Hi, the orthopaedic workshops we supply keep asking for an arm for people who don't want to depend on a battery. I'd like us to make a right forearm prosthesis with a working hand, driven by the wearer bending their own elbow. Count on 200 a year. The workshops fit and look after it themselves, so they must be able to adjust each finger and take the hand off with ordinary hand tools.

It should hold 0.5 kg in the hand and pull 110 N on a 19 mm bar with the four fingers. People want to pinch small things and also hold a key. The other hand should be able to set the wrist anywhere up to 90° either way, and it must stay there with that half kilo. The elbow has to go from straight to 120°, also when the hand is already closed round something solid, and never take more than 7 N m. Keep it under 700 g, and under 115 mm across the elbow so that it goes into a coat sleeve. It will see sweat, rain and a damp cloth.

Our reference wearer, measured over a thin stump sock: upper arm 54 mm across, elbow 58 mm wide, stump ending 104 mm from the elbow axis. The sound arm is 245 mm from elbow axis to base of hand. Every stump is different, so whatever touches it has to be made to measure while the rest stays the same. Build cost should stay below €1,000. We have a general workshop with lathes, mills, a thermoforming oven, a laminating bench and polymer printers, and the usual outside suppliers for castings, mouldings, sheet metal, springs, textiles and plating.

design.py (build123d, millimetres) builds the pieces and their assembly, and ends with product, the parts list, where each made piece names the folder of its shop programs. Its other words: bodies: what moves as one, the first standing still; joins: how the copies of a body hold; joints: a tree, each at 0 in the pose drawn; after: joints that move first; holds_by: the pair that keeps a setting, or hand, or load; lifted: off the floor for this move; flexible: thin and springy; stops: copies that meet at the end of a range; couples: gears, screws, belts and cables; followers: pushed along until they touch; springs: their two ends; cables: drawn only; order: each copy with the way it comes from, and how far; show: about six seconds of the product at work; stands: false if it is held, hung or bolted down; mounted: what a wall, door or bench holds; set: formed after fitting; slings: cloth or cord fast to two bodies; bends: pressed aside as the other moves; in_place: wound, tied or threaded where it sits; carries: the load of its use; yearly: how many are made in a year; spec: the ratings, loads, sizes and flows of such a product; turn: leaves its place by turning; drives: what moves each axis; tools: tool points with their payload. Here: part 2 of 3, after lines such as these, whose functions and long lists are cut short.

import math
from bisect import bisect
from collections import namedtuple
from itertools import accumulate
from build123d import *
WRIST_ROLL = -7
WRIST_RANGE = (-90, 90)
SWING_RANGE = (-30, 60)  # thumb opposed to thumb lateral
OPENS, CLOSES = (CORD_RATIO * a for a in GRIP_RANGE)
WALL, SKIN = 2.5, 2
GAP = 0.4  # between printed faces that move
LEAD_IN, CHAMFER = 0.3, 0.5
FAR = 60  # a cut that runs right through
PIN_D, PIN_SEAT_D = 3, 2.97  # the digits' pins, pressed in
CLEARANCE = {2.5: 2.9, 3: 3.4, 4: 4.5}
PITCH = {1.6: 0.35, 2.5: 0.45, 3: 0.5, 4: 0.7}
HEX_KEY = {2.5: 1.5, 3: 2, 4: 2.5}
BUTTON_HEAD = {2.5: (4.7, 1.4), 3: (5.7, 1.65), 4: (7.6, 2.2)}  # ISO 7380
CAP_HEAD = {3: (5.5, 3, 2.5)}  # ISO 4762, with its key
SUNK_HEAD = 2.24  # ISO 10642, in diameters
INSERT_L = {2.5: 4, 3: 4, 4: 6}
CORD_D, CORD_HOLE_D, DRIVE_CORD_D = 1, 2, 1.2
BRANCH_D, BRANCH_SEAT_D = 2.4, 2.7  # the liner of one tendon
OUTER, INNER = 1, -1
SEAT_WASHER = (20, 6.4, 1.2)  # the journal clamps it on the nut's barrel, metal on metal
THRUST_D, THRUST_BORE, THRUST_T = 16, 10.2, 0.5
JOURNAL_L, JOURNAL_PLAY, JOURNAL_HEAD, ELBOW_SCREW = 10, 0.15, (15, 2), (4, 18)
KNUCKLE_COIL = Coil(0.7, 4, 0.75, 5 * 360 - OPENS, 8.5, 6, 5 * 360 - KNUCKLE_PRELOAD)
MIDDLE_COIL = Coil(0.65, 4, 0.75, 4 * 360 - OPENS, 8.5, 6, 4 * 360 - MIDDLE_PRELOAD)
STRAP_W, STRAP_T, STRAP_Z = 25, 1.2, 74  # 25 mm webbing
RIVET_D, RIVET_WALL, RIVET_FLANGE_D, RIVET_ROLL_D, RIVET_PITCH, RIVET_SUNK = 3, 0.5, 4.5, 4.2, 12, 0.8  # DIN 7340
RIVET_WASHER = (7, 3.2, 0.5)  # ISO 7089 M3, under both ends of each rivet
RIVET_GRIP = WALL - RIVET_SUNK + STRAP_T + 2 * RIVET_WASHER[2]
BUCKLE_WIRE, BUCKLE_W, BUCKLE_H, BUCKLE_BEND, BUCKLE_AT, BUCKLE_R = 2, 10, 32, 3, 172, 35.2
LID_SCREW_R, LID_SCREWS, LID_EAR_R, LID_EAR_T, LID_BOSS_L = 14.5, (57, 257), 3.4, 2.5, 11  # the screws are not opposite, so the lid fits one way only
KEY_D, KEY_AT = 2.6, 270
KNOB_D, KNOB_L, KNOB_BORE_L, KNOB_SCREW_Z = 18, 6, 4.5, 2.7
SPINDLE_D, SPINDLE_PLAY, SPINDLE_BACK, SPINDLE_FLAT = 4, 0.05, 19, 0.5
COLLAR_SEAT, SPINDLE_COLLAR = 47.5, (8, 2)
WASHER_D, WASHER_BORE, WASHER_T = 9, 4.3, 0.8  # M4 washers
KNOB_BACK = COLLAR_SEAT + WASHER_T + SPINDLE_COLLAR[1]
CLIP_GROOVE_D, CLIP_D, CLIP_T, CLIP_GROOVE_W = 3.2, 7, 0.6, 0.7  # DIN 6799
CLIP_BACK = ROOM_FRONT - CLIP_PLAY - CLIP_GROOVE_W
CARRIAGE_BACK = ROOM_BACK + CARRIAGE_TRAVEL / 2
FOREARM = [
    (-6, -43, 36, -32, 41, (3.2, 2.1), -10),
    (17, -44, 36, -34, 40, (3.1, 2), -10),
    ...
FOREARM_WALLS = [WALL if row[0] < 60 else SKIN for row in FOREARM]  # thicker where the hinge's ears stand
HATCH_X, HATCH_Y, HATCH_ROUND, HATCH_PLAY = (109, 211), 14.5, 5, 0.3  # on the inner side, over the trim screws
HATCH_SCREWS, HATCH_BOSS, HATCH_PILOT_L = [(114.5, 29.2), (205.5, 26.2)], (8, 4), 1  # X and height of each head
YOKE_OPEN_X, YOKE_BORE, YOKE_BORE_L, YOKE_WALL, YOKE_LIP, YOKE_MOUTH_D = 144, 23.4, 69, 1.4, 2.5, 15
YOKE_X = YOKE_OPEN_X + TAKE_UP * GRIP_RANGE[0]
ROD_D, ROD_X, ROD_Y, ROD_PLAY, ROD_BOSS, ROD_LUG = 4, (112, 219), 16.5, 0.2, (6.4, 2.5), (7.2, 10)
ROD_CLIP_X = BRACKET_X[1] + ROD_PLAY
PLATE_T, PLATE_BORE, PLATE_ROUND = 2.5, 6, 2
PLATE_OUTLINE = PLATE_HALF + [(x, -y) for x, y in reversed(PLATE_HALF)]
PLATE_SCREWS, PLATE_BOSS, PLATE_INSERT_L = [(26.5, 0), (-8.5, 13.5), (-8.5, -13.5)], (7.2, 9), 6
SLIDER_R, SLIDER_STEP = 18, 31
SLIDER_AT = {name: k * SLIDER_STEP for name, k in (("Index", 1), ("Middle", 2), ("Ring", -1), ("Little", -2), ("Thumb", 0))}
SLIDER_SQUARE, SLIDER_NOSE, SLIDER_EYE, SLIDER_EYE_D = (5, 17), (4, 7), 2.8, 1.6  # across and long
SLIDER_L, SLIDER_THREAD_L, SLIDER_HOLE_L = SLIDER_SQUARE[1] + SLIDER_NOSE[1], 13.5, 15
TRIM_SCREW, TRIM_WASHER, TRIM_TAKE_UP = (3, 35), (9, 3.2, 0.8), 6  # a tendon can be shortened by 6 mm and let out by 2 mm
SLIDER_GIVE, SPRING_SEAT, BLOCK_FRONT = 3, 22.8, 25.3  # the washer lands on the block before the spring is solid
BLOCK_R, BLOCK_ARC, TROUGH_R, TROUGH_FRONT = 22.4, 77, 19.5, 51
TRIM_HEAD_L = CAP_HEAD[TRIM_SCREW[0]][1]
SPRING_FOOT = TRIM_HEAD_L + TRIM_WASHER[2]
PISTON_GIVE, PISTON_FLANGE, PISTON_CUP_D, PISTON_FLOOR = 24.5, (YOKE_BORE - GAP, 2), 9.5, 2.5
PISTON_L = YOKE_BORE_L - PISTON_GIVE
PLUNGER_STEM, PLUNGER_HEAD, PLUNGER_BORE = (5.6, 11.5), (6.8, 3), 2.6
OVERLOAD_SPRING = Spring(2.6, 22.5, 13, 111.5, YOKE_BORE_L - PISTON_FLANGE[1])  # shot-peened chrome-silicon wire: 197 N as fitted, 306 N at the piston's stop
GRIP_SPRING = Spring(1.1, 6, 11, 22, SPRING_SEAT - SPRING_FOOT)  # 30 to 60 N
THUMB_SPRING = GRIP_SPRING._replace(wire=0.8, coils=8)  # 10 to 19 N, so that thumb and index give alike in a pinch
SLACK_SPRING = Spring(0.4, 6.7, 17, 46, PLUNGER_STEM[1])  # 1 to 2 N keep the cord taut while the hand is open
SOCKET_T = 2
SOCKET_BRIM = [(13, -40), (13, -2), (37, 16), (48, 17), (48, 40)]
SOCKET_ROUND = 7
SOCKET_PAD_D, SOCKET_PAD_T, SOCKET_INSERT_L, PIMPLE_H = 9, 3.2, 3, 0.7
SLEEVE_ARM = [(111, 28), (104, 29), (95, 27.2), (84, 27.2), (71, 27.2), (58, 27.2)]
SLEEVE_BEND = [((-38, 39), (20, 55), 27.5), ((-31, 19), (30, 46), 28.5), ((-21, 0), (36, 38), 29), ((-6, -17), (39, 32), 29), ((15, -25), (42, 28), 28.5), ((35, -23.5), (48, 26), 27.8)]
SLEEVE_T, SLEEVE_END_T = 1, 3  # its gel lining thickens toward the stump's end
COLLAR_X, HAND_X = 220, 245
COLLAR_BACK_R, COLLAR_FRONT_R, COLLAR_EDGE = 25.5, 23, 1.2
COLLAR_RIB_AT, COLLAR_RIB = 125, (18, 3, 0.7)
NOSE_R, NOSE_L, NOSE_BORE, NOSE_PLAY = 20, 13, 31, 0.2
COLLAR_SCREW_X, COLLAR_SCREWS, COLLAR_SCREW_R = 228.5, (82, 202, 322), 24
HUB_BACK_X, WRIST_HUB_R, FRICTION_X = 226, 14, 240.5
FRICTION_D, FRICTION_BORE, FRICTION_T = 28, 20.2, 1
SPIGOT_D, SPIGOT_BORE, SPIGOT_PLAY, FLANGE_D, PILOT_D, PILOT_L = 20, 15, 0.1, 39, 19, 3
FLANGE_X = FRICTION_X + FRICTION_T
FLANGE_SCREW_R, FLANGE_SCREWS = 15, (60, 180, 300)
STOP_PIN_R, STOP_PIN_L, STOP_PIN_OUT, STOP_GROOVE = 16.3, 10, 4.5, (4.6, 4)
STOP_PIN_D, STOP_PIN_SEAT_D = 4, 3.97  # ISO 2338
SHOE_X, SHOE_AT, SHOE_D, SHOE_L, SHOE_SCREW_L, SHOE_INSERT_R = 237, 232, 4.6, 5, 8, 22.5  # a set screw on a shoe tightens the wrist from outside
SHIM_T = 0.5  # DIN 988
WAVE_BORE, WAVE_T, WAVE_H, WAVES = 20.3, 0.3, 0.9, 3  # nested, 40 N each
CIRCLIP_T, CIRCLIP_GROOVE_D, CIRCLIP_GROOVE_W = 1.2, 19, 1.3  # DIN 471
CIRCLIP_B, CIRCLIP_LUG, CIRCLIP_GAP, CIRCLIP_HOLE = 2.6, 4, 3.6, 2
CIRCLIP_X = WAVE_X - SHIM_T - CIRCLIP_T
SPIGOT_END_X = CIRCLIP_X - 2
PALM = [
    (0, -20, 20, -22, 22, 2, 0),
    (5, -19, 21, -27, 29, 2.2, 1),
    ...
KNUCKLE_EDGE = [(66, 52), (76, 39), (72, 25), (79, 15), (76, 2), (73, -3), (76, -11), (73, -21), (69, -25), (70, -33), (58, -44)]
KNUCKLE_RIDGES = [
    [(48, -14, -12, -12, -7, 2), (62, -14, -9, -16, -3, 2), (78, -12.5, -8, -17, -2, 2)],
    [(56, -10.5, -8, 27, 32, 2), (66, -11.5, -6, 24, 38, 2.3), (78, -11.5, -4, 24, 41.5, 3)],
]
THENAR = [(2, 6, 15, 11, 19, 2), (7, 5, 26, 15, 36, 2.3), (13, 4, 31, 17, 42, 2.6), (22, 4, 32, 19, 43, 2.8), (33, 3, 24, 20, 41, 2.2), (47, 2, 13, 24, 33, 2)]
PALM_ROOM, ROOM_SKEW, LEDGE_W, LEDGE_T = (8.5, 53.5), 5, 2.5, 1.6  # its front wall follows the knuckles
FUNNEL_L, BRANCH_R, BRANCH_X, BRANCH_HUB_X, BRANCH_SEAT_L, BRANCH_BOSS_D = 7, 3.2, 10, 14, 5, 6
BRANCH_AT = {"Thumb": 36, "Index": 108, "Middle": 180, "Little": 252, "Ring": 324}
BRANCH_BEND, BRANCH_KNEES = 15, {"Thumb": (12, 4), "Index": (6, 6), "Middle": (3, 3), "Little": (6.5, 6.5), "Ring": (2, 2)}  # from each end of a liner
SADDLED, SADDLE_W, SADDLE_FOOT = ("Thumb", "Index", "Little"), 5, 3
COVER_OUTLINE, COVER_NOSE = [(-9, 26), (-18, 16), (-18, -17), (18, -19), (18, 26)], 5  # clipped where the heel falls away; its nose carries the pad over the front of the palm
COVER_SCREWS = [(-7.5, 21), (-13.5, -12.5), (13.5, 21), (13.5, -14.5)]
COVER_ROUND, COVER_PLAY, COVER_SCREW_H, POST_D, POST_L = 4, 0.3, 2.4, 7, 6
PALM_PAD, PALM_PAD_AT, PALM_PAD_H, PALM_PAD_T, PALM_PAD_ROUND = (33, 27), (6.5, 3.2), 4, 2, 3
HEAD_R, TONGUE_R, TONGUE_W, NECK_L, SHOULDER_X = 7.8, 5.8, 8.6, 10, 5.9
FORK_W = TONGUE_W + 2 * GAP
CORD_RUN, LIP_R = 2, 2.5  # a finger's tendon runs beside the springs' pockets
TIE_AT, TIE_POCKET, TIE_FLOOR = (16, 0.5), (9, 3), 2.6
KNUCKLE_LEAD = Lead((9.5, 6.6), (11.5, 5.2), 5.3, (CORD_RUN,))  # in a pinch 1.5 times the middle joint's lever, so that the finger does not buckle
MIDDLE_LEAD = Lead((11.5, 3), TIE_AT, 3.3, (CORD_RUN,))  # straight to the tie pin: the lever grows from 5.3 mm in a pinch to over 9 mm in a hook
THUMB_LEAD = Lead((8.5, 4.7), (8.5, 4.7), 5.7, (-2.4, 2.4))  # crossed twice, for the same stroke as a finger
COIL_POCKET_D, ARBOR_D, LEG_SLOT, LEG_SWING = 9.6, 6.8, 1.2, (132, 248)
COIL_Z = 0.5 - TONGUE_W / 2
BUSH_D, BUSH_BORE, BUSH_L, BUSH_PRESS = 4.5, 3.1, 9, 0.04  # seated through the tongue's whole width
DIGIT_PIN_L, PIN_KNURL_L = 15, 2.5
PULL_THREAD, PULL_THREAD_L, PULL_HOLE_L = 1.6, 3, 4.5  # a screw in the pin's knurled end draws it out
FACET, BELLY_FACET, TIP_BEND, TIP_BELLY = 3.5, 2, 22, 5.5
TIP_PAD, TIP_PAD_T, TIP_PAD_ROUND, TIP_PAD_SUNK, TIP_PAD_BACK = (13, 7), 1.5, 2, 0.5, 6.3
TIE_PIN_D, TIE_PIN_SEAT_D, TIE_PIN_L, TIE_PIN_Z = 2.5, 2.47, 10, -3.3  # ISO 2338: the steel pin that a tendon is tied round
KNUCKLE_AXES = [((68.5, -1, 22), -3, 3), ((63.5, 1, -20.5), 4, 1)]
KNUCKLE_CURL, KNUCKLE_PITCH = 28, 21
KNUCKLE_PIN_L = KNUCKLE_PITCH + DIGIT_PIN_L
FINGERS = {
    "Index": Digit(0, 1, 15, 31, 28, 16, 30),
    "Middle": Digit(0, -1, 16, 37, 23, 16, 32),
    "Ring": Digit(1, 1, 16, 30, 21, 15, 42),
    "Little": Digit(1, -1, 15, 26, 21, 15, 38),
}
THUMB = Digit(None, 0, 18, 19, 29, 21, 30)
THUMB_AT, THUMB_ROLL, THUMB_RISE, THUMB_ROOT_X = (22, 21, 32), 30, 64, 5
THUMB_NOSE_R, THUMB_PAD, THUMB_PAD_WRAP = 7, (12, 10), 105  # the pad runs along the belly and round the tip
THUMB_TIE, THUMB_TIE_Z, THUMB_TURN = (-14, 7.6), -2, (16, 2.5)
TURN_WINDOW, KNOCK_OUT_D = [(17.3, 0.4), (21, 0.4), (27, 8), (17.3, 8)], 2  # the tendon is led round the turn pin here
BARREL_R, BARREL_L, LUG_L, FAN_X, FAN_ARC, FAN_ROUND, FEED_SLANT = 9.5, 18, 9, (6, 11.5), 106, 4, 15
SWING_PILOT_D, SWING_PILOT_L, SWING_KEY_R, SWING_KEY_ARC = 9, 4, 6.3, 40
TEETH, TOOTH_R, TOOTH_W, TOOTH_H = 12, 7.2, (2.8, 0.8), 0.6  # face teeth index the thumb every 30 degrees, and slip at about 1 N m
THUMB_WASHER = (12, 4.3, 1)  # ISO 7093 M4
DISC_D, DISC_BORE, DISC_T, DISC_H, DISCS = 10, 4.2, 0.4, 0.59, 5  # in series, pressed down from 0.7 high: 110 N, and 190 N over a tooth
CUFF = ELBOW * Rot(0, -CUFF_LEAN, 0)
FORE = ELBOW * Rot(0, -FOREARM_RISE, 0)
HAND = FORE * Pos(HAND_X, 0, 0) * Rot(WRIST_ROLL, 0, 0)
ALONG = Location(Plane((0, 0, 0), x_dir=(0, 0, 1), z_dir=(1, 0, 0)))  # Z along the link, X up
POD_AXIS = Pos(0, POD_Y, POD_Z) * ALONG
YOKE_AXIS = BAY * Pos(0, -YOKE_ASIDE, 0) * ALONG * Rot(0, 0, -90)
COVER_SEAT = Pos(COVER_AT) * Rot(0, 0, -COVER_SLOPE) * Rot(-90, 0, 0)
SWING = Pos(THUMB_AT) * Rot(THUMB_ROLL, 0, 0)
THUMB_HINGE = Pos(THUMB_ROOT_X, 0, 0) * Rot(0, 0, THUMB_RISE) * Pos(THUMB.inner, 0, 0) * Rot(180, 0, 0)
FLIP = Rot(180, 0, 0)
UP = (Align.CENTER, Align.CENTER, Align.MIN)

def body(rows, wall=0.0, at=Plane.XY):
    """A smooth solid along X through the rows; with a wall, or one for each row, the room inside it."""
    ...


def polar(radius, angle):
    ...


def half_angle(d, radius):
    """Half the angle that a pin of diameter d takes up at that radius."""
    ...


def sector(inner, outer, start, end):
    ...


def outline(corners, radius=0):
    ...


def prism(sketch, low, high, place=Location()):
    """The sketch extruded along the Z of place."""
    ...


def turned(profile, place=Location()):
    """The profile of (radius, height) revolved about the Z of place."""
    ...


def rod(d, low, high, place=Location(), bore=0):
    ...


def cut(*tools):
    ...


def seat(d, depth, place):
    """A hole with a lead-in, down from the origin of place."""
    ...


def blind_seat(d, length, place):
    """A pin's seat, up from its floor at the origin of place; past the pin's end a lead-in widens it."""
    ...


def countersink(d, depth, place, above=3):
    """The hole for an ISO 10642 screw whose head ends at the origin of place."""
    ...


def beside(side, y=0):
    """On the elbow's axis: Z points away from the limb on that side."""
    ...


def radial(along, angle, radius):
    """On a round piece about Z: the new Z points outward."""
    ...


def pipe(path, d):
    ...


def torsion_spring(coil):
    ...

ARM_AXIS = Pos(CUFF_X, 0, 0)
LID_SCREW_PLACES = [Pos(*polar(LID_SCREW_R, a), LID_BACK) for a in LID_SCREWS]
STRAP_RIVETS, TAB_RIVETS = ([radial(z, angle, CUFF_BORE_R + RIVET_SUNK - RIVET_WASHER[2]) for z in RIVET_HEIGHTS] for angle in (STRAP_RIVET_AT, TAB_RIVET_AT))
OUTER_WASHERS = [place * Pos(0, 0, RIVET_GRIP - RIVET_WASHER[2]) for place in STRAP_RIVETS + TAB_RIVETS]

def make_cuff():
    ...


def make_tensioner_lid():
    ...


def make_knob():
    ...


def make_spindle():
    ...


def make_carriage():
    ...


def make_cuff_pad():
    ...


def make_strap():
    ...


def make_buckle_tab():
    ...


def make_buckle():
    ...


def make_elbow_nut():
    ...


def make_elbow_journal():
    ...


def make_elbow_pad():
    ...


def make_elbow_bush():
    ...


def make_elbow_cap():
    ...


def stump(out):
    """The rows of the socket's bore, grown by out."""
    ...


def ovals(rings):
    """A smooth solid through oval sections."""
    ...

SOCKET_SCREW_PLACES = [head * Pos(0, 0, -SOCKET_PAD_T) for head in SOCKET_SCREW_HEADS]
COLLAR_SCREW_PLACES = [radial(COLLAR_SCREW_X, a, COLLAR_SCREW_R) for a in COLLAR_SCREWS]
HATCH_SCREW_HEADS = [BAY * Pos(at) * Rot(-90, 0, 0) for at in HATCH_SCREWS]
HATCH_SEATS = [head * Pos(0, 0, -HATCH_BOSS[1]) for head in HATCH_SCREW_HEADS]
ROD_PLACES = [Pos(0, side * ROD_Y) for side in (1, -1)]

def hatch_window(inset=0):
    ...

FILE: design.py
def make_forearm_hatch():
    with BuildPart() as room:
        add(body(FOREARM, FOREARM_WALLS))
        cut(*(rod(HATCH_BOSS[0], 0, FAR, place) for place in HATCH_SEATS))
    with BuildPart() as hatch:
        add(body(FOREARM))
        add(hatch_window(HATCH_PLAY), mode=Mode.INTERSECT)
        cut(room.part, *(countersink(3, HATCH_BOSS[1], head) for head in HATCH_SCREW_HEADS))
    return hatch.part


def make_socket():
    back = [(-FAR / 2, SOCKET_BRIM[-1][1] + SOCKET_ROUND), (-FAR / 2, SOCKET_BRIM[0][1] - SOCKET_ROUND)]
    with BuildPart() as socket:
        add(body(stump(SOCKET_T)))
        for place in SOCKET_SCREW_PLACES:
            add(rod(SOCKET_PAD_D - 1, -SOCKET_PAD_D - 2, 0, place))
        cut(prism(outline(SOCKET_BRIM + back, SOCKET_ROUND), -FAR, FAR, beside(OUTER)), body(stump(0)))
        cut(*(seat(4, SOCKET_INSERT_L + GAP, place) for place in SOCKET_SCREW_PLACES))
    return socket.part


def limb(inside):
    """The wearer's arm, in its sleeve or inside it, in the forearm's frame."""
    arm, across, depth = FORE.inverse() * CUFF * ARM_AXIS, Vector(0, 1, 0), inside * SLEEVE_T
    foot = [(Vector(x, 0, low), Vector(x, 0, up), half) for x, _, half, low, up, _ in stump(-0.1 - inside * SLEEVE_END_T) if x > SLEEVE_BEND[-1][1][0]]
    rings = [
        *((*((arm * Pos(x * r, 0, z + depth)).position for x in (-1, 1)), r) for z, r in SLEEVE_ARM),
        *((Vector(a[0], 0, a[1]), Vector(b[0], 0, b[1]), half) for a, b, half in SLEEVE_BEND),
    ]
    upper = []
    for before, (back, front, half), after in zip(rings[:1] + rings, rings, rings[1:] + foot):
        upper.append((back + (after[0] - before[0]).cross(across).normalized() * depth, front - (after[1] - before[1]).cross(across).normalized() * depth, half - depth))
    return ovals(upper + foot)


def make_limb_sleeve():
    with BuildPart() as sleeve:
        add(limb(False))
        cut(limb(True))
    return sleeve.part


# Yoke
PLATE_SCREW_PLACES = [Pos(at) * FLIP for at in PLATE_SCREWS]
SLIDER_AXES = {name: Rot(0, 0, angle) * Pos(SLIDER_R, 0) for name, angle in SLIDER_AT.items()}
SLIDER_EYE_PLACES = [radial(SLIDER_L - SLIDER_EYE, a, SLIDER_NOSE[0] / 2) for a in (0, 180)]


def square(across):
    with BuildSketch() as sketch:
        Rectangle(across, across)
    return sketch.sketch


def make_yoke():
    r, landing, (boss_d, boss_l) = YOKE_BORE / 2, SPRING_FOOT + SLIDER_GIVE, PLATE_BOSS
    with BuildPart() as yoke:
        Cylinder(r + YOKE_WALL, YOKE_BORE_L + YOKE_LIP, align=UP, rotation=(0, 0, 180))
        fillet(yoke.edges().sort_by(Axis.Z)[-1], YOKE_LIP)
        # The block for the short springs, and the troughs that keep the sliders from turning
        add(prism(sector(r, BLOCK_R, -BLOCK_ARC, BLOCK_ARC), landing, BLOCK_FRONT))
        add(prism(sector(r, TROUGH_R, -BLOCK_ARC, BLOCK_ARC), BLOCK_FRONT, TROUGH_FRONT))
        add([rod(boss_d, 0, boss_l, Pos(at)) for at in PLATE_SCREWS])
        crest, root = PLATE_SCREWS[0][0], BLOCK_R - 1
        gusset = [(root, landing), (crest, landing), (crest + 2, boss_l), (BLOCK_R + 1, BLOCK_FRONT), (root, BLOCK_FRONT)]
        add(prism(outline(gusset), 1 - boss_d / 2, boss_d / 2 - 1, Location(Plane.XZ)))
        for place in ROD_PLACES:
            neck = outline([(x * ROD_LUG[0] / 2, y * place.position.Y) for x, y in ((-1, 0), (1, 0), (1, 1), (-1, 1))])
            for z in (0, YOKE_BORE_L - ROD_LUG[1]):
                add([rod(ROD_LUG[0], z, z + ROD_LUG[1], place), prism(neck, z, z + ROD_LUG[1])])
                cut(seat(ROD_D + GAP, ROD_LUG[1], place * Pos(0, 0, z) * FLIP))
        cut(seat(YOKE_BORE, YOKE_BORE_L, FLIP), rod(YOKE_MOUTH_D, 0, YOKE_BORE_L + YOKE_LIP))
        for place in SLIDER_AXES.values():
            cut(rod(GRIP_SPRING.outer + GAP, landing, SPRING_SEAT, place), rod(CLEARANCE[TRIM_SCREW[0]], landing, BLOCK_FRONT, place))
            cut(prism(square(SLIDER_SQUARE[0] + GAP), BLOCK_FRONT, TROUGH_FRONT, place))
        cut(*(seat(4, PLATE_INSERT_L + 1.5, place) for place in PLATE_SCREW_PLACES))
    return yoke.part


def make_yoke_plate():
    with BuildPart() as plate:
        extrude(outline(PLATE_OUTLINE, PLATE_ROUND), amount=PLATE_T)
        Hole(PLATE_BORE / 2)
        with Locations(*SLIDER_AXES.values(), *(Pos(at) for at in PLATE_SCREWS)):  # for the trim key, and for the screws
            Hole(CLEARANCE[3] / 2)
    return plate.part


def make_guide_rod():
    with BuildPart() as guide:
        add(rod(ROD_D, *ROD_X))
        chamfer(guide.edges().filter_by(GeomType.CIRCLE), CHAMFER)
        cut(rod(2 * ROD_D, ROD_CLIP_X, ROD_CLIP_X + CLIP_GROOVE_W, bore=CLIP_GROOVE_D))
    return guide.part


def make_slider():
    d = TRIM_SCREW[0]
    with BuildPart() as slider:
        extrude(square(SLIDER_SQUARE[0]), amount=SLIDER_SQUARE[1])
        add(rod(SLIDER_NOSE[0], 0, SLIDER_L))
        chamfer(slider.edges().sort_by(Axis.Z)[-1], CHAMFER)
        cut(rod(d, 0, SLIDER_THREAD_L), rod(d - PITCH[d], 0, SLIDER_HOLE_L))
        cut(*(seat(SLIDER_EYE_D, SLIDER_NOSE[0], place) for place in SLIDER_EYE_PLACES))
    return slider.part


def make_piston():
    with BuildPart() as piston:
        add(rod(PISTON_CUP_D, 0, PISTON_L))  # it lands on the plate before the spring is solid
        add(rod(PISTON_FLANGE[0], PISTON_L - PISTON_FLANGE[1], PISTON_L))
        ends = piston.edges().filter_by(GeomType.CIRCLE).sort_by(Axis.Z)
        chamfer([ends[0], ends[-1]], CHAMFER)
        cut(seat(PLUNGER_HEAD[0] + GAP, PISTON_L - PISTON_FLOOR, Pos(0, 0, PISTON_L)), seat(PLUNGER_BORE + GAP, PISTON_FLOOR, FLIP))
    return piston.part


def make_plunger():
    with BuildPart() as plunger:
        add(rod(PLUNGER_STEM[0], 0, PLUNGER_STEM[1]))
        chamfer(plunger.edges().sort_by(Axis.Z)[0], LEAD_IN)
        add(rod(PLUNGER_HEAD[0], PLUNGER_STEM[1], PLUNGER_STEM[1] + PLUNGER_HEAD[1]))
        Hole(PLUNGER_BORE / 2)
    return plunger.part


def coil_spring(spring):
    with BuildPart() as coils:
        add(rod(spring.outer, 0, spring.fitted, bore=spring.outer - 2 * spring.wire))
    return coils.part


def make_grip_spring():
    return coil_spring(GRIP_SPRING)


def make_thumb_spring():
    return coil_spring(THUMB_SPRING)


def make_overload_spring():
    return coil_spring(OVERLOAD_SPRING)


def make_slack_spring():
    return coil_spring(SLACK_SPRING)


# Wrist; Z is the distance from the elbow pivot
FLANGE_SCREW_PLACES = [Pos(*polar(FLANGE_SCREW_R, a), FLANGE_X + 0.1) * FLIP for a in FLANGE_SCREWS]
PALM_INSERT_PLACES = [ALONG * Pos(polar(FLANGE_SCREW_R, a)) * FLIP for a in FLANGE_SCREWS]
SHOE_PLACE, SHOE_INSERT = (radial(SHOE_X, SHOE_AT, r) for r in ((SPIGOT_D - SPIGOT_PLAY) / 2, SHOE_INSERT_R))


def make_wrist_shoe():
    with BuildPart() as shoe:
        Cylinder(SHOE_D / 2, SHOE_L, align=UP)
        chamfer(shoe.edges().sort_by(Axis.Z)[0], LEAD_IN)
    return shoe.part


def make_wrist_collar():
    front, pin = HAND_X - GAP, half_angle(STOP_PIN_D, STOP_PIN_R)
    with BuildPart() as collar:
        add(turned([(0, COLLAR_X), (COLLAR_BACK_R, COLLAR_X), (COLLAR_FRONT_R, front), (0, front)]))
        chamfer(collar.edges().filter_by(GeomType.CIRCLE), COLLAR_EDGE)
        taper = math.degrees(math.atan2(COLLAR_BACK_R - COLLAR_FRONT_R, front - COLLAR_X))
        with BuildSketch(Plane(radial((COLLAR_X + front) / 2, COLLAR_RIB_AT, (COLLAR_BACK_R + COLLAR_FRONT_R) / 2 - LEAD_IN) * Rot(0, -taper, 0))):
            SlotOverall(COLLAR_RIB[0] + 2 * LEAD_IN, COLLAR_RIB[1] + 2 * LEAD_IN)
        extrude(amount=COLLAR_RIB[2] + LEAD_IN, taper=45)
        cut(seat(2 * (NOSE_R + NOSE_PLAY), NOSE_L + GAP, Pos(0, 0, COLLAR_X) * FLIP))
        add(rod(2 * WRIST_HUB_R, HUB_BACK_X, FRICTION_X))
        cut(seat(FLANGE_D + 2 * GAP, front - FRICTION_X, Pos(0, 0, front)), seat(SPIGOT_D, FRICTION_X - COLLAR_X, Pos(0, 0, FRICTION_X)))
        groove = sector(STOP_PIN_R - STOP_GROOVE[0] / 2, STOP_PIN_R + STOP_GROOVE[0] / 2, WRIST_ROLL + WRIST_RANGE[0] - pin, WRIST_ROLL + WRIST_RANGE[1] + pin)
        cut(prism(groove, FRICTION_X - STOP_GROOVE[1], FRICTION_X))
        cut(*(countersink(3, COLLAR_SCREW_R - NOSE_R + 1, place) for place in COLLAR_SCREW_PLACES))
        cut(rod(SHOE_D + GAP, -1, FAR, SHOE_PLACE))
    return collar.part


def make_wrist_spigot():
    top = HAND_X + PILOT_L
    with BuildPart() as spigot:
        add(rod(SPIGOT_D - SPIGOT_PLAY, SPIGOT_END_X, FLANGE_X))
        add(rod(FLANGE_D, FLANGE_X, HAND_X))
        add(rod(PILOT_D - SPIGOT_PLAY, HAND_X, top))
        cut(rod(SPIGOT_BORE, SPIGOT_END_X, top))
        rims = spigot.edges().filter_by(GeomType.CIRCLE).group_by(Axis.Z)
        chamfer(rims[0] + rims[-1], CHAMFER)
        cut(rod(FLANGE_D, CIRCLIP_X, CIRCLIP_X + CIRCLIP_GROOVE_W, bore=CIRCLIP_GROOVE_D))
        cut(*(countersink(3, HAND_X - FLANGE_X, place, above=1) for place in FLANGE_SCREW_PLACES))
        cut(rod(STOP_PIN_SEAT_D, FLANGE_X, HAND_X, Pos(STOP_PIN_R, 0)))
    return spigot.part


# Hand
# On each knuckle pin's axis; Z of the second list points to the edge of the hand from which the pin goes in
KNUCKLE_FRAMES = [Pos(at) * Rot(roll, -splay, 0) for at, roll, splay in KNUCKLE_AXES]
KNUCKLE_PINS = [KNUCKLE_FRAMES[0], KNUCKLE_FRAMES[1] * FLIP]
TIE_PIN = Pos(*TIE_AT, TIE_PIN_Z)
THUMB_TIE_PIN = THUMB_HINGE * Pos(*THUMB_TIE, THUMB_TIE_Z)
TURN_PIN = Pos(THUMB_TURN[0], TIP_BELLY - STOP_PIN_L) * Rot(-90, 0, 0)
THUMB_NOSE = Pos(THUMB.outer + THUMB.tip - THUMB_NOSE_R, TIP_BELLY - THUMB_NOSE_R)
# The thumb's tendon passes through a point on the swing's axis, so that swinging does not pull it
THROAT_X = THUMB_ROOT_X + (THUMB_LEAD.fork[1] - (CORD_HOLE_D - CORD_D) / 2) / math.sin(math.radians(THUMB_RISE))
THUMB_FEED = SWING * Pos(THROAT_X, 0, 0) * Rot(sum(SWING_RANGE) / 2, 0, 0) * Rot(0, 0, 90 - FEED_SLANT) * ALONG
FEED_SEAT = BARREL_R + WALL
SWING_KEY = (90 - SWING_KEY_ARC / 2, 90 + SWING_KEY_ARC / 2)


def knuckle(digit):
    return KNUCKLE_FRAMES[digit.pin] * Pos(0, 0, digit.side * KNUCKLE_PITCH / 2)


def liner_end(digit):
    """Where a finger's liner stops, behind the lip of its knuckle; Z runs along it."""
    return knuckle(digit) * Pos(-KNUCKLE_LEAD.fork[0] - 2, KNUCKLE_LEAD.fork[1] - LEAD_IN, CORD_RUN) * ALONG


def tip_frame(digit):
    return Pos(digit.outer, 0, 0) * Rot(0, 0, TIP_BEND)


def pad_seat(digit):
    """The floor of the tip pad's recess; Z points out of it."""
    return tip_frame(digit) * Pos(digit.tip - TIP_PAD_BACK, TIP_BELLY - TIP_PAD_SUNK, 0) * Rot(-90, 0, 0)


def channel(start, end, run):
    """A tendon's square way between two points of its centre line; it bears on the side toward the palm."""
    top, bottom = Vector(0, CORD_D / 2), Vector(0, CORD_D / 2 - CORD_HOLE_D)
    return prism(outline([bottom + start, bottom + end, top + end, top + start]), run - CORD_HOLE_D / 2, run + CORD_HOLE_D / 2)

def tunnel(length):
    """The way through an inner segment, under the bridge that joins its two lips."""
    first, last = (Vector(x, y + CORD_D / 2 + LIP_R) for x, y in (KNUCKLE_LEAD.link, (length - MIDDLE_LEAD.fork[0], MIDDLE_LEAD.fork[1])))
    floor = last.Y - LIP_R - CORD_HOLE_D
    with BuildSketch() as way:
        Polygon((HEAD_R, floor), (last.X, floor), last, first, (KNUCKLE_LEAD.bed, first.Y), (KNUCKLE_LEAD.bed, floor + 1), align=None)
        SlotCenterPoint((first + last) / 2, last, 2 * LIP_R, mode=Mode.SUBTRACT)
    return prism(way.sketch, CORD_RUN - CORD_HOLE_D / 2, CORD_RUN + CORD_HOLE_D / 2)


def mouths(lead, side):
    """The slits in which a tendon crosses its hinge, each with a round lip: side 1 in the tongue, -1 in the fork."""
    x, y = lead.link if side > 0 else lead.fork
    centre = y + CORD_D / 2 + LIP_R
    corners = [(0, 0), (x, y + CORD_D / 2 - CORD_HOLE_D), (x, centre), (x - LIP_R, centre), (x - LIP_R, centre + HEAD_R / 2), (0, centre + HEAD_R / 2)]
    with BuildSketch() as slit:
        add(outline([(side * a, b) for a, b in corners][::side]))
        if side > 0:
            add(sector(0, HEAD_R, 90, 160))
        with Locations((side * x, centre)):
            Circle(LIP_R, mode=Mode.SUBTRACT)
        Circle(lead.bed, mode=Mode.SUBTRACT)
    return [prism(slit.sketch, run - CORD_HOLE_D / 2, run + CORD_HOLE_D / 2) for run in lead.runs]


def tie_cuts(pin, run):
    """The blind seat of a tie pin, and the pocket for the knot, which lies run along the pin and opens toward its Y."""
    with BuildPart() as pocket:
        with BuildSketch(Plane.XZ.offset(TIE_FLOOR)):
            with Locations((TIE_FLOOR - TIE_POCKET[0] / 2, run)):
                RectangleRounded(*TIE_POCKET, 1)
        extrude(amount=-2 * HEAD_R)
    return [pin * pocket.part, blind_seat(TIE_PIN_SEAT_D, TIE_PIN_L, pin)]


def facets(place, width, back, belly, facet=FACET, belly_facet=FACET):
    """A digit's eight-sided section across the X of place."""
    z = width / 2
    half = [(-back, z - facet), (facet - back, z), (belly - belly_facet, z), (belly, z - belly_facet)]
    with BuildSketch(Plane(place * Location(Plane.YZ))) as sketch:
        Polygon(*((y, -z) for y, z in half), *reversed(half), align=None)
    return sketch.sketch


def fork_cuts(curl, lead, hooded=False):
    """What a hinge takes out of its inner link. When open, the roof butts against the next link's shoulder; when closed, the bevels meet."""
    opened, bevel = Rot(0, 0, curl + OPENS), 90 + (curl + CLOSES) / 2
    reach = 3 * HEAD_R

    def fan(back):
        return outline([(0, 0), *((opened * Pos(x, -back)).position for x in (0, reach)), polar(1.5 * reach, 70), polar(reach, bevel)])

    with BuildSketch() as relief:
        add(fan(HEAD_R - 0.2) if hooded else sector(0, reach, -90, bevel))
        Circle(HEAD_R, mode=Mode.SUBTRACT)
        with Locations(opened * Pos(SHOULDER_X, 0)):
            Rectangle(reach, reach, align=(Align.MAX, Align.MAX), mode=Mode.SUBTRACT)
    with BuildSketch() as slot:
        add(fan(TONGUE_R))
        Circle(TONGUE_R + GAP)
    leg = opened * Pos(0, -MIDDLE_COIL.radius + 0.3, COIL_Z) * ALONG
    return [
        prism(relief.sketch, -KNUCKLE_PITCH / 2 - 2, KNUCKLE_PITCH / 2 + 2),
        prism(slot.sketch, -FORK_W / 2, FORK_W / 2),
        *mouths(lead, -1),
        rod(LEG_SLOT + 0.1, -MIDDLE_COIL.first - GAP, 0, leg),
    ]


def add_tongue(curl, lead, coil):
    """Shapes the root of the segment that is being built: shoulder, tongue, spring pocket and bush seat."""
    bevel, face = 90 - (curl + CLOSES) / 2, -TONGUE_W / 2
    floor = face + coil.pitch * coil.angle / 360 + 1
    with BuildSketch(mode=Mode.PRIVATE) as relief:
        Polygon((0, 0), polar(FAR / 3, bevel), (-FAR / 3, FAR / 3), (-FAR / 3, -FAR / 3), (SHOULDER_X, -FAR / 3), (SHOULDER_X, -TONGUE_R), align=None)
        Circle(HEAD_R + GAP)
    cut(prism(relief.sketch, -FAR, FAR))
    with BuildSketch(mode=Mode.PRIVATE) as tongue:
        Circle(TONGUE_R)
        Polygon((0, 0), (0, -TONGUE_R), (NECK_L, -TONGUE_R), (NECK_L, TONGUE_R), (TONGUE_R / math.tan(math.radians(bevel)), TONGUE_R), align=None)
    add(prism(tongue.sketch, face, -face))
    cut(rod(COIL_POCKET_D, face, floor, bore=ARBOR_D), seat(BUSH_D, TONGUE_W, Pos(0, 0, -face)))
    # One leg of the spring swings in a notch of the rim, the other lies in a slot
    cut(prism(sector(0, TONGUE_R + GAP, *LEG_SWING), face, face + LEG_SLOT))
    wall, end = -coil.radius - coil.wire / 2, coil.last + GAP
    with BuildSketch(mode=Mode.PRIVATE) as slot:
        add(outline([(0, wall), (end, wall), (end, wall + LEG_SLOT), (0, wall + LEG_SLOT)]))
        Circle(ARBOR_D / 2, mode=Mode.SUBTRACT)
    cut(prism(slot.sketch, face, floor), *mouths(lead, 1))


def inner_segment(digit):
    length, width = digit.inner, digit.width
    rows = [(0, width - 0.5, HEAD_R - 0.6), (length / 2, width - 1.5, HEAD_R - 0.8), (length - 6, width, HEAD_R - 0.1), (length + HEAD_R + 1, width, HEAD_R - 0.1)]
    with BuildPart() as segment:
        loft([facets(Pos(x, 0, 0), w, half, half) for x, w, half in rows], ruled=True)
        add_tongue(KNUCKLE_CURL, KNUCKLE_LEAD, KNUCKLE_COIL)
        cut(*(Pos(length, 0, 0) * tool for tool in (*fork_cuts(digit.curl, MIDDLE_LEAD), rod(PIN_SEAT_D, -width, width))))
        cut(tunnel(length))
    return segment.part


def outer_segment(digit):
    width, tip = digit.width, tip_frame(digit)
    sections = [
        facets(Location(), width - 1, HEAD_R - 0.8, HEAD_R - 0.8),
        facets(tip * Rot(0, 0, -TIP_BEND / 2), width - 2, HEAD_R - 1.3, TIP_BELLY + 0.1, FACET, BELLY_FACET),
        facets(tip * Pos(digit.tip - 3, 0, 0), width - 3, 4, TIP_BELLY, FACET - 0.5, BELLY_FACET),
        facets(tip * Pos(digit.tip, 0, 0), width - 6, 0.5, TIP_BELLY - 0.3, 1.8, 1),
    ]
    with BuildPart() as segment:
        loft(sections, ruled=True)
        add_tongue(digit.curl, MIDDLE_LEAD, MIDDLE_COIL)
        with BuildSketch(Plane(pad_seat(digit))):
            RectangleRounded(TIP_PAD[0] + GAP, TIP_PAD[1] + GAP, TIP_PAD_ROUND)
        extrude(amount=TIP_PAD_T, mode=Mode.SUBTRACT)
        cut(*tie_cuts(TIE_PIN, CORD_RUN - TIE_PIN_Z))
    return segment.part


def make_index_inner():
    return inner_segment(FINGERS["Index"])


def make_middle_inner():
    return inner_segment(FINGERS["Middle"])


def make_ring_inner():
    return inner_segment(FINGERS["Ring"])


def make_little_inner():
    return inner_segment(FINGERS["Little"])


def make_index_outer():
    return outer_segment(FINGERS["Index"])


def make_middle_outer():
    return outer_segment(FINGERS["Middle"])


def make_ring_outer():
    return outer_segment(FINGERS["Ring"])


def make_little_outer():
    return outer_segment(FINGERS["Little"])


def make_thumb():
    length, half = THUMB.outer + THUMB.tip, max(THUMB_LEAD.runs) + CORD_HOLE_D / 2 + GAP
    rows = [(0, 1, HEAD_R - 0.8, HEAD_R - 0.8, FACET), (THUMB.outer, 1, HEAD_R - 0.5, TIP_BELLY, BELLY_FACET), (length + 1, 4, 5, TIP_BELLY, BELLY_FACET - 0.5)]
    with BuildSketch() as corner:
        add(sector(THUMB_NOSE_R, 3 * THUMB_NOSE_R, -60, 90))
    with BuildPart() as thumb:
        loft([facets(Pos(x, 0), THUMB.width - less, back, belly, FACET, facet) for x, less, back, belly, facet in rows], ruled=True)
        cut(prism(corner.sketch, -FAR, FAR, THUMB_NOSE))
        add_tongue(THUMB.curl, THUMB_LEAD, KNUCKLE_COIL)
        # The tendon turns round a steel pin and crosses the hinge again. Both channels run straight out into a window in the belly
        mouth = Vector(THUMB_TURN) + (Vector(THUMB_TURN) - THUMB_LEAD.link).normalized() * (STOP_PIN_D / 2)
        cut(*(channel(THUMB_LEAD.link, mouth, run) for run in THUMB_LEAD.runs), prism(outline(TURN_WINDOW), -half, half))
        cut(blind_seat(STOP_PIN_SEAT_D, STOP_PIN_L, TURN_PIN), rod(KNOCK_OUT_D, -HEAD_R, 0, TURN_PIN))
    return thumb.part


def make_thumb_pad():
    with BuildPart() as pad:
        with BuildSketch():
            add(sector(THUMB_NOSE_R, THUMB_NOSE_R + TIP_PAD_T, 90 - THUMB_PAD_WRAP, 90))
            with Locations((0, THUMB_NOSE_R)):
                Rectangle(THUMB_PAD[0], TIP_PAD_T, align=(Align.MAX, Align.MIN))
        extrude(amount=THUMB_PAD[1] / 2, both=True)
    return pad.part


def face_teeth(inner, outer):
    """The teeth on the back of the thumb's barrel, between two radii."""
    root, crest = (w / 2 for w in TOOTH_W)
    tooth = prism(outline([(0, -root), (0, root), (-TOOTH_H, crest), (-TOOTH_H, -crest)]), inner, outer)
    return [Rot(360 * k / TEETH, 0, 0) * tooth for k in range(TEETH)]


def make_thumb_base():
    rows = [(-THUMB.inner, THUMB.width - 2, HEAD_R - 0.6), (0, THUMB.width, HEAD_R - 0.1), (HEAD_R + 1, THUMB.width, HEAD_R - 0.1)]
    (lip_x, lip_y), (inward, back), half = THUMB_LEAD.fork, THUMB_LEAD.runs, CORD_HOLE_D / 2
    with BuildSketch() as fan:
        flare = Vector(half, 0) + polar(2 * BARREL_R, 90 - FAN_ARC / 2)
        Polygon((half, -WALL), (half, 0), flare, (-flare.X, flare.Y), (-half, 0), (-half, -WALL), align=None)
        fillet(fan.vertices().group_by(Axis.Y)[1], FAN_ROUND)
    with BuildPart() as base:
        add(rod(2 * BARREL_R, 0, BARREL_L, ALONG))
        fillet(base.edges().sort_by(Axis.X)[-1], 1.5)
        loft([facets(THUMB_HINGE * Pos(x, 0), w, high, high) for x, w, high in rows], ruled=True)
        split(bisect_by=Plane.YZ, keep=Keep.TOP)
        cut(*(THUMB_HINGE * tool for tool in (*fork_cuts(THUMB.curl, THUMB_LEAD), rod(PIN_SEAT_D, -THUMB.width, THUMB.width))))
        # Pilot, stop key, teeth and the screw's insert
        add(turned([(0, -SWING_PILOT_L), (SWING_PILOT_D / 2 - LEAD_IN, -SWING_PILOT_L), (SWING_PILOT_D / 2, LEAD_IN - SWING_PILOT_L), (SWING_PILOT_D / 2, 0), (0, 0)], ALONG))
        add(prism(sector(0, SWING_KEY_R, *SWING_KEY), LEAD_IN - SWING_PILOT_L, 0, ALONG))
        add(face_teeth(TOOTH_R, BARREL_R - 0.2))
        cut(seat(5, INSERT_L[4] + 2, ALONG * Pos(0, 0, -SWING_PILOT_L) * FLIP))
        # The tendon comes in by a fan, goes up one channel, and is tied at the foot of the other
        rise = (THUMB_HINGE * Pos(-lip_x, lip_y + CORD_D / 2 - half, inward)).position - (THROAT_X, 0, 0)
        cut(prism(fan.sketch, *FAN_X, ALONG), rod(CORD_HOLE_D - 0.1, -1, rise.length + 1, Location(Plane((THROAT_X, 0, 0), z_dir=rise))))
        cut(THUMB_HINGE * channel(THUMB_TIE, (-lip_x, lip_y), back), *tie_cuts(THUMB_TIE_PIN, back - THUMB_TIE_Z))
    return base.part


def branch_start(name):
    """Where a digit's liner sits in the palm's base."""
    return Pos(BRANCH_X, *polar(BRANCH_R, BRANCH_AT[name]))


def branch_end(name):
    """Where a digit's liner stops; Z runs along it."""
    return liner_end(FINGERS[name]) if name in FINGERS else THUMB_FEED * Pos(0, 0, -FEED_SEAT)


def branch_way(name):
    """A liner's way across the palm: a bend out of each seat, and a straight span between them."""
    start, end, (first, last) = branch_start(name), branch_end(name), BRANCH_KNEES[name]
    with BuildLine() as way:
        FilletPolyline(*(place.position for place in (start, start * Pos(first, 0), end * Pos(0, 0, -last), end)), radius=BRANCH_BEND)
    return way.wire()


def saddles(name):
    """One inside each bend of a liner, with its foot in the wall behind the seat."""
    way, pair = branch_way(name), []
    for bend, floor in zip(way.edges().filter_by(GeomType.CIRCLE).sort_by(Axis.X), (way @ 0, way @ 1)):
        near, far = (Vector(end) - bend.arc_center for end in bend.vertices().sort_by_distance(floor))
        with BuildSketch() as side:
            add(sector(0, BRANCH_BEND, 0, near.get_angle(far)))
            Rectangle(BRANCH_BEND, SADDLE_FOOT, align=(Align.MIN, Align.MAX))
        pair.append(prism(side.sketch, -SADDLE_W / 2, SADDLE_W / 2, Location(Plane(bend.arc_center, x_dir=near, z_dir=near.cross(far)))))
    return pair


def cover_outline(inset, nose=0):
    """The nose carries both sides straight on, so that the cover and its bed stay parallel."""
    *heel, thumb_corner, little_corner = (Vector(corner) for corner in COVER_OUTLINE)
    slant = thumb_corner - heel[-1]
    with BuildSketch() as sketch:
        add(outline([*heel, thumb_corner + slant * nose / slant.X, little_corner + (nose, 0)], COVER_ROUND))
        if inset:
            offset(amount=-inset)
    return sketch.sketch


def make_palm():
    lug, bed = SWING * ALONG, BARREL_L + SWING_PILOT_L + 2 * GAP
    with BuildPart() as room:
        add(body(PALM, SKIN))
        split(bisect_by=Plane.YZ.offset(PALM_ROOM[0]), keep=Keep.TOP)
        split(bisect_by=Plane(Pos(PALM_ROOM[1], 0) * Rot(0, ROOM_SKEW, 0) * ALONG), keep=Keep.BOTTOM)
        split(bisect_by=Plane(COVER_SEAT).offset(-LEDGE_T), keep=Keep.BOTTOM)
        add(prism(cover_outline(LEDGE_W), -LEDGE_T - 1, 1, COVER_SEAT))
        cut(rod(2 * (BARREL_R + WALL), -FAR, bed + WALL, lug), rod(SPIGOT_BORE + 2 * WALL, 0, BRANCH_HUB_X, ALONG))
        cut(*(rod(POST_D, -POST_L, 2, COVER_SEAT * Pos(at)) for at in COVER_SCREWS))
        cut(*(rod(BRANCH_BOSS_D, -BRANCH_SEAT_L, 2, branch_end(name)) for name in BRANCH_AT))
        cut(*(saddle for name in SADDLED for saddle in saddles(name)))
    with BuildPart() as palm:
        for rows in (PALM, THENAR, *KNUCKLE_RIDGES):
            add(body(rows))
        edge = KNUCKLE_EDGE + [(2 * FAR, KNUCKLE_EDGE[-1][1]), (2 * FAR, KNUCKLE_EDGE[0][1])]
        cut(prism(outline(edge, 2.5), -FAR, FAR, beside(OUTER)))
        # Knuckle forks and the seats of their two pins
        for digit in FINGERS.values():
            r, half = HEAD_R - 0.1, digit.width / 2
            add(turned([(0, -half), (r - FACET, -half), (r, FACET - half), (r, half - FACET), (r - FACET, half), (0, half)], knuckle(digit)))
        lip_x, lip_y = KNUCKLE_LEAD.fork
        for digit in FINGERS.values():
            cut(*(knuckle(digit) * tool for tool in (*fork_cuts(KNUCKLE_CURL, KNUCKLE_LEAD, hooded=True), channel((-lip_x - 3, lip_y), (-lip_x, lip_y), CORD_RUN))))
        cut(*(blind_seat(PIN_SEAT_D, KNUCKLE_PIN_L, pin * Pos(0, 0, -KNUCKLE_PIN_L / 2)) for pin in KNUCKLE_PINS))
        # The room for the liners, and the cover's bed, which is open to the front
        cut(room.part, prism(cover_outline(0, 3 * COVER_NOSE), 0, FAR, COVER_SEAT))
        cut(*(pipe(branch_way(name), BRANCH_SEAT_D) for name in BRANCH_AT), rod(CORD_HOLE_D, -FEED_SEAT, 0, THUMB_FEED))
        cut(*(seat(3.5, POST_L + 1, COVER_SEAT * Pos(at)) for at in COVER_SCREWS))
        # The base takes the spigot, and parts the five tendons
        cut(seat(PILOT_D + GAP / 2, PILOT_L + GAP, ALONG * FLIP), rod(SPIGOT_BORE, 0, FUNNEL_L, ALONG))
        cut(seat(STOP_PIN_D + GAP, STOP_PIN_L - STOP_PIN_OUT - (HAND_X - FLANGE_X) + 1, ALONG * Pos(STOP_PIN_R, 0) * FLIP))
        cut(*(seat(4, INSERT_L[3] + 2, place) for place in PALM_INSERT_PLACES))
        for name in BRANCH_AT:
            cut(seat(CORD_HOLE_D, BRANCH_X - FUNNEL_L, branch_start(name) * ALONG * Pos(0, 0, FUNNEL_L - BRANCH_X) * FLIP))
        # The thumb's bed, and the toothed lug that it is sprung against
        cut(rod(2 * (BARREL_R + GAP), 0, bed, lug))
        for angle in SWING_RANGE:
            with Locations(SWING * Rot(angle, 0, 0)):
                Box(bed, FAR, THUMB.width + GAP, align=(Align.MIN, Align.MIN, Align.CENTER), mode=Mode.SUBTRACT)
        cut(rod(SWING_PILOT_D + GAP, -SWING_PILOT_L - GAP, 0, lug), rod(CLEARANCE[4], -LUG_L, 0, lug), rod(THUMB_WASHER[0] + GAP, -FAR, -LUG_L, lug))
        cut(prism(sector(0, SWING_KEY_R + GAP, SWING_KEY[0] + SWING_RANGE[0], SWING_KEY[1] + SWING_RANGE[1]), -SWING_PILOT_L - GAP, 0, lug))
        cut([SWING * tooth for tooth in face_teeth(TOOTH_R - 2 * GAP, BARREL_R + 0.2)])
    return palm.part


def make_palm_cover():
    with BuildPart() as cover:
        add(COVER_SEAT.inverse() * body(PALM))
        add(prism(cover_outline(COVER_PLAY, COVER_NOSE), 0, FAR), mode=Mode.INTERSECT)
        cut(*(countersink(2.5, COVER_SCREW_H, Pos(*at, COVER_SCREW_H), above=FAR) for at in COVER_SCREWS))
        with BuildSketch(Plane.XY.offset(PALM_PAD_H)):
            with Locations(PALM_PAD_AT):
                RectangleRounded(PALM_PAD[0] + GAP, PALM_PAD[1] + GAP, PALM_PAD_ROUND)
        extrude(amount=FAR, mode=Mode.SUBTRACT)
    return cover.part


def make_palm_pad():
    with BuildPart() as pad:
        with BuildSketch():
            RectangleRounded(*PALM_PAD, PALM_PAD_ROUND)
        extrude(amount=PALM_PAD_T)
    return pad.part


def make_tip_pad():
    with BuildPart() as pad:
        with BuildSketch():
            RectangleRounded(*TIP_PAD, TIP_PAD_ROUND)
        extrude(amount=TIP_PAD_T)
    return pad.part


def make_digit_bush():
    with BuildPart() as bush:
        Cylinder((BUSH_D + BUSH_PRESS) / 2, BUSH_L)
        chamfer(bush.edges().sort_by(Axis.Z)[0], LEAD_IN)
        Hole(BUSH_BORE / 2)
    return bush.part


def hinge_pin(length):
    top = length / 2
    with BuildPart() as pin:
        Cylinder(PIN_D / 2, length)
        chamfer(pin.edges().sort_by(Axis.Z)[0], LEAD_IN)
        cut(rod(PULL_THREAD, top - PULL_THREAD_L, top), rod(PULL_THREAD - PITCH[PULL_THREAD], top - PULL_HOLE_L, top))
    return pin.part


def make_digit_pin():
    return hinge_pin(DIGIT_PIN_L)


def make_knuckle_pin():
    return hinge_pin(KNUCKLE_PIN_L)


def make_knuckle_spring():
    return torsion_spring(KNUCKLE_COIL)


def make_joint_spring():
    return torsion_spring(MIDDLE_COIL)


# Standard parts
def hex_socket(across, top, depth):
    with BuildSketch() as sketch:
        RegularPolygon(across / 2, 6, major_radius=False)
    return prism(sketch.sketch, top - depth, top)


def make_sunk_screw(d, length):
    head, tip = SUNK_HEAD * d / 2, d / 10
    with BuildPart() as screw:
        add(turned([(0, -length), (d / 2 - tip, -length), (d / 2, tip - length), (d / 2, d / 2 - head), (head, 0), (0, 0)]))
        cut(hex_socket(HEX_KEY[d], 0, 0.44 * d))
    return screw.part


def make_button_screw(d, length):
    (head, high), tip = BUTTON_HEAD[d], 0.12 * d
    with BuildPart() as screw:
        with BuildSketch(Plane.XZ):
            with BuildLine():
                side = Polyline((head / 4, high), (0, high), (0, -length), (d / 2 - tip, -length), (d / 2, tip - length), (d / 2, 0), (head / 2, 0), (head / 2, 0.15 * high))
                RadiusArc(side @ 1, side @ 0, -0.6 * head)
            make_face()
        revolve(axis=Axis.Z)
        cut(hex_socket(HEX_KEY[d], high, 0.6 * high))
    return screw.part


def make_set_screw(d, length):
    with BuildPart() as screw:
        add(rod(d, -length, 0))
        chamfer(screw.edges().sort_by(Axis.Z)[0], 0.12 * d)
        cut(hex_socket(d / 2, 0, 0.78 * d))
    return screw.part


def make_cap_screw(d, length):
    head, high, key = CAP_HEAD[d]
    with BuildPart() as screw:
        add(rod(d, -length, 0))
        add(rod(head, 0, high))
        ends = screw.edges().filter_by(GeomType.CIRCLE).sort_by(Axis.Z)
        chamfer([ends[0], ends[-1]], d / 10)
        cut(hex_socket(key, high, 0.55 * high))
    return screw.part


def make_washer(d, bore, thickness):
    with BuildPart() as washer:
        Cylinder(d / 2, thickness, align=UP)
        Hole(bore / 2)
    return washer.part


def make_disc_spring():
    with BuildPart() as spring:
        add(turned([(DISC_D / 2, 0), (DISC_D / 2, DISC_T), (DISC_BORE / 2, DISC_H), (DISC_BORE / 2, DISC_H - DISC_T)]))
    return spring.part


def make_insert(d, length):
    with BuildPart() as insert:
        add(rod(d + 1, -length, 0, bore=d))
    return insert.part


def make_dowel(d, length):
    with BuildPart() as pin:
        Cylinder(d / 2, length, align=UP)
        chamfer(pin.edges().filter_by(GeomType.CIRCLE), d / 10)
    return pin.part


def make_rivet():
    """A tubular rivet as set: the flange lies under Z = 0, the rolled end above the grip."""
    with BuildPart() as rivet:
        add(rod(RIVET_FLANGE_D, -RIVET_WALL, 0))
        add(rod(RIVET_D, 0, RIVET_GRIP))
        add(rod(RIVET_ROLL_D, RIVET_GRIP, RIVET_GRIP + RIVET_WALL))
        Hole(RIVET_D / 2 - RIVET_WALL)
        ends = rivet.edges().filter_by(GeomType.CIRCLE).group_by(Axis.Z)
        fillet(ends[0] + ends[-1], 0.8 * RIVET_WALL)
    return rivet.part


def make_e_clip():
    with BuildPart() as clip:
        with BuildSketch():
            Circle(CLIP_D / 2)
            Circle(CLIP_GROOVE_D / 2, mode=Mode.SUBTRACT)
            Rectangle(CLIP_D, 0.85 * CLIP_GROOVE_D, align=(Align.MIN, Align.CENTER), mode=Mode.SUBTRACT)
        extrude(amount=CLIP_T)
    return clip.part


def make_wave_washer():
    wave = (WAVE_H - WAVE_T) / 2
    edges = [Edge.make_spline([(*polar(d / 2, a), wave + wave * math.cos(math.radians(3 * a))) for a in range(0, 360, 10)], periodic=True) for d in (WAVE_BORE, FRICTION_D)]
    with BuildPart() as washer:
        extrude(Face.make_surface_from_curves(*edges), amount=WAVE_T, dir=(0, 0, 1))
    return washer.part


def make_circlip():
    inner, across = CIRCLIP_GROOVE_D / 2, (CIRCLIP_GAP + CIRCLIP_LUG) / 2
    with BuildPart() as ring:
        with BuildSketch() as flat:
            with Locations((0, 0.2 * CIRCLIP_B)):
                Circle(inner + 0.8 * CIRCLIP_B)
            with Locations((-across, -0.6 * inner), (across, -0.6 * inner)):
                Rectangle(CIRCLIP_LUG, inner + CIRCLIP_LUG, align=(Align.CENTER, Align.MAX))
            Circle(inner + CIRCLIP_LUG, mode=Mode.INTERSECT)
            Circle(inner, mode=Mode.SUBTRACT)
            Rectangle(CIRCLIP_GAP, inner + 2 * CIRCLIP_LUG, align=(Align.CENTER, Align.MAX), mode=Mode.SUBTRACT)
            fillet(flat.vertices(), 0.15 * CIRCLIP_B)
            down = math.sqrt((inner + CIRCLIP_LUG - CIRCLIP_HOLE) ** 2 - across**2)
            with Locations((-across, -down), (across, -down)):
                Circle(CIRCLIP_HOLE / 2, mode=Mode.SUBTRACT)
        extrude(amount=CIRCLIP_T)
    return ring.part


# Places in the assembly
WRIST = FORE * ALONG
SPIGOT = WRIST * Rot(0, 0, WRIST_ROLL)
TENSIONER = CUFF * POD_AXIS
CARRIAGE = TENSIONER * Pos(0, 0, CARRIAGE_BACK) * Rot(0, 0, KEY_AT - 180)
GUIDE = FORE * YOKE_AXIS
YOKE = GUIDE * Pos(0, 0, YOKE_X)
PISTON = YOKE * Pos(0, 0, PISTON_GIVE)
PLUNGER = PISTON * Pos(0, 0, PISTON_FLOOR)
SLIDERS = {name: YOKE * place * Pos(0, 0, BLOCK_FRONT + TRIM_TAKE_UP) for name, place in SLIDER_AXES.items()}
TRIM_SCREWS, SLIDER_SPRINGS = ([YOKE * place * Pos(0, 0, z) for place in SLIDER_AXES.values()] for z in (TRIM_HEAD_L, SPRING_FOOT))
SIDES = (OUTER, INNER)
THUMB_BASE = HAND * SWING
THUMB_STACK = THUMB_BASE * ALONG * Pos(0, 0, -LUG_L) * FLIP
DISC_PLACES = [THUMB_STACK * Pos(0, 0, THUMB_WASHER[2] + (k + k % 2) * DISC_H) * Rot(180 * k, 0, 0) for k in range(DISCS)]
COVER = HAND * COVER_SEAT

# Each digit hinge: its frame on the inner link, its frame on the link that it moves, their bodies and pieces, its spring
Hinge = namedtuple("Hinge", "fork link on moves fork_piece piece coil")
HINGES = {}
for finger, digit in FINGERS.items():
    fork, name = HAND * knuckle(digit), finger.lower()
    HINGES[f"{name} knuckle"] = Hinge(fork, fork * Rot(0, 0, KNUCKLE_CURL), "hand", f"{name} inner", "Palm-1", f"{finger} inner-1", KNUCKLE_COIL)
for finger, digit in FINGERS.items():
    name = finger.lower()
    fork = HINGES[f"{name} knuckle"].link * Pos(digit.inner, 0, 0)
    HINGES[f"{name} joint"] = Hinge(fork, fork * Rot(0, 0, digit.curl), f"{name} inner", f"{name} outer", f"{finger} inner-1", f"{finger} outer-1", MIDDLE_COIL)
HINGES["thumb joint"] = Hinge(THUMB_BASE * THUMB_HINGE, THUMB_BASE * THUMB_HINGE * Rot(0, 0, THUMB.curl), "thumb base", "thumb", "Thumb base-1", "Thumb-1", KNUCKLE_COIL)
DIGITS = {**FINGERS, "Thumb": THUMB}
NUMBER = {name: k for k, name in enumerate(HINGES, 1)}
SPRING_COPY = {name: f"{piece}-{k}" for piece, coil in (("Knuckle spring", KNUCKLE_COIL), ("Joint spring", MIDDLE_COIL))
               for k, name in enumerate((name for name, hinge in HINGES.items() if hinge.coil is coil), 1)}
LAST_HINGES = {name: HINGES[f"{name.lower()} joint"] for name in DIGITS}
TIE_PINS = {**{name: LAST_HINGES[name].link * TIE_PIN for name in FINGERS}, "Thumb": THUMB_BASE * THUMB_TIE_PIN}
SPRING_PLACE = {name: hinge.link * Pos(0, 0, COIL_Z) * Rot(0, 0, OPENS - 90) for name, hinge in HINGES.items()}

if __name__ == "__main__":
    slider, cap, elbow_bush, digit_bush, tip_pad = make_slider(), make_elbow_cap(), make_elbow_bush(), make_digit_bush(), make_tip_pad()
    knuckle_spring, joint_spring, wave_washer = make_knuckle_spring(), make_joint_spring(), make_wave_washer()
    journal, elbow_screw, nut, elbow_pad = make_elbow_journal(), make_sunk_screw(*ELBOW_SCREW), make_elbow_nut(), make_elbow_pad()
    grip_spring, guide_rod, e_clip, trim_washer, yoke_insert = make_grip_spring(), make_guide_rod(), make_e_clip(), make_washer(*TRIM_WASHER), make_insert(3, PLATE_INSERT_L)
    digit_pin, knuckle_pin, tie_pin, dowel = make_digit_pin(), make_knuckle_pin(), make_dowel(TIE_PIN_D, TIE_PIN_L), make_dowel(STOP_PIN_D, STOP_PIN_L)
    thrust_washer, shim = make_washer(THRUST_D, THRUST_BORE, THRUST_T), make_washer(FRICTION_D, SPIGOT_D + 0.06, SHIM_T)
    sunk_screw, socket_screw, cover_screw = make_sunk_screw(3, 8), make_sunk_screw(3, 6), make_sunk_screw(2.5, 6)
    trim_screw, lid_screw, plate_screw = make_cap_screw(*TRIM_SCREW), make_button_screw(2.5, 6), make_button_screw(3, 8)
    insert, short_insert, small_insert = make_insert(3, INSERT_L[3]), make_insert(3, SOCKET_INSERT_L), make_insert(2.5, INSERT_L[2.5])
    seat_washer, rivet, rivet_washer, disc_spring = make_washer(*SEAT_WASHER), make_rivet(), make_washer(*RIVET_WASHER), make_disc_spring()
    assembly = Compound(children=[
        CUFF * make_cuff(),  # Cuff-1
        CUFF * ARM_AXIS * make_cuff_pad(),  # Cuff pad-1
        CUFF * ARM_AXIS * make_strap(),  # Strap-1
        CUFF * ARM_AXIS * make_buckle_tab(),  # Buckle tab-1

        CUFF * ARM_AXIS * radial(STRAP_Z, BUCKLE_AT, BUCKLE_R) * make_buckle(),  # Buckle-1
        *[CUFF * ARM_AXIS * place * rivet_washer for place in STRAP_RIVETS + TAB_RIVETS + OUTER_WASHERS],  # Rivet washer
        *[CUFF * ARM_AXIS * place * rivet for place in STRAP_RIVETS],  # Strap rivet
        *[CUFF * ARM_AXIS * place * rivet for place in TAB_RIVETS],  # Tab rivet
        FORE * make_limb_sleeve(),  # Limb sleeve-1
        TENSIONER * make_tensioner_lid(),  # Tensioner lid-1
        *[TENSIONER * place * small_insert for place in LID_SCREW_PLACES],  # Lid insert
        *[TENSIONER * place * Pos(0, 0, LID_EAR_T) * lid_screw for place in LID_SCREW_PLACES],  # Lid screw
        TENSIONER * Rot(0, 0, KEY_AT) * make_spindle(),  # Spindle-1
        TENSIONER * Pos(0, 0, COLLAR_SEAT) * make_washer(WASHER_D, WASHER_BORE, WASHER_T),  # Spindle washer-1
        TENSIONER * Pos(0, 0, CLIP_BACK) * e_clip,  # Spindle clip-1
        TENSIONER * Pos(0, 0, KNOB_BACK) * Rot(0, 0, KEY_AT) * make_knob(),  # Knob-1
        TENSIONER * radial(KNOB_BACK + KNOB_SCREW_Z, KEY_AT, SPINDLE_D / 2 - SPINDLE_FLAT + 6) * make_set_screw(3, 6),  # Knob screw-1
        CARRIAGE * make_carriage(),  # Carriage-1
        YOKE * make_yoke(),  # Yoke-1
        YOKE * Pos(0, 0, -PLATE_T) * make_yoke_plate(),  # Yoke plate-1
        *[YOKE * place * yoke_insert for place in PLATE_SCREW_PLACES],  # Yoke insert
        *[YOKE * place * Pos(0, 0, PLATE_T) * plate_screw for place in PLATE_SCREW_PLACES],  # Yoke screw
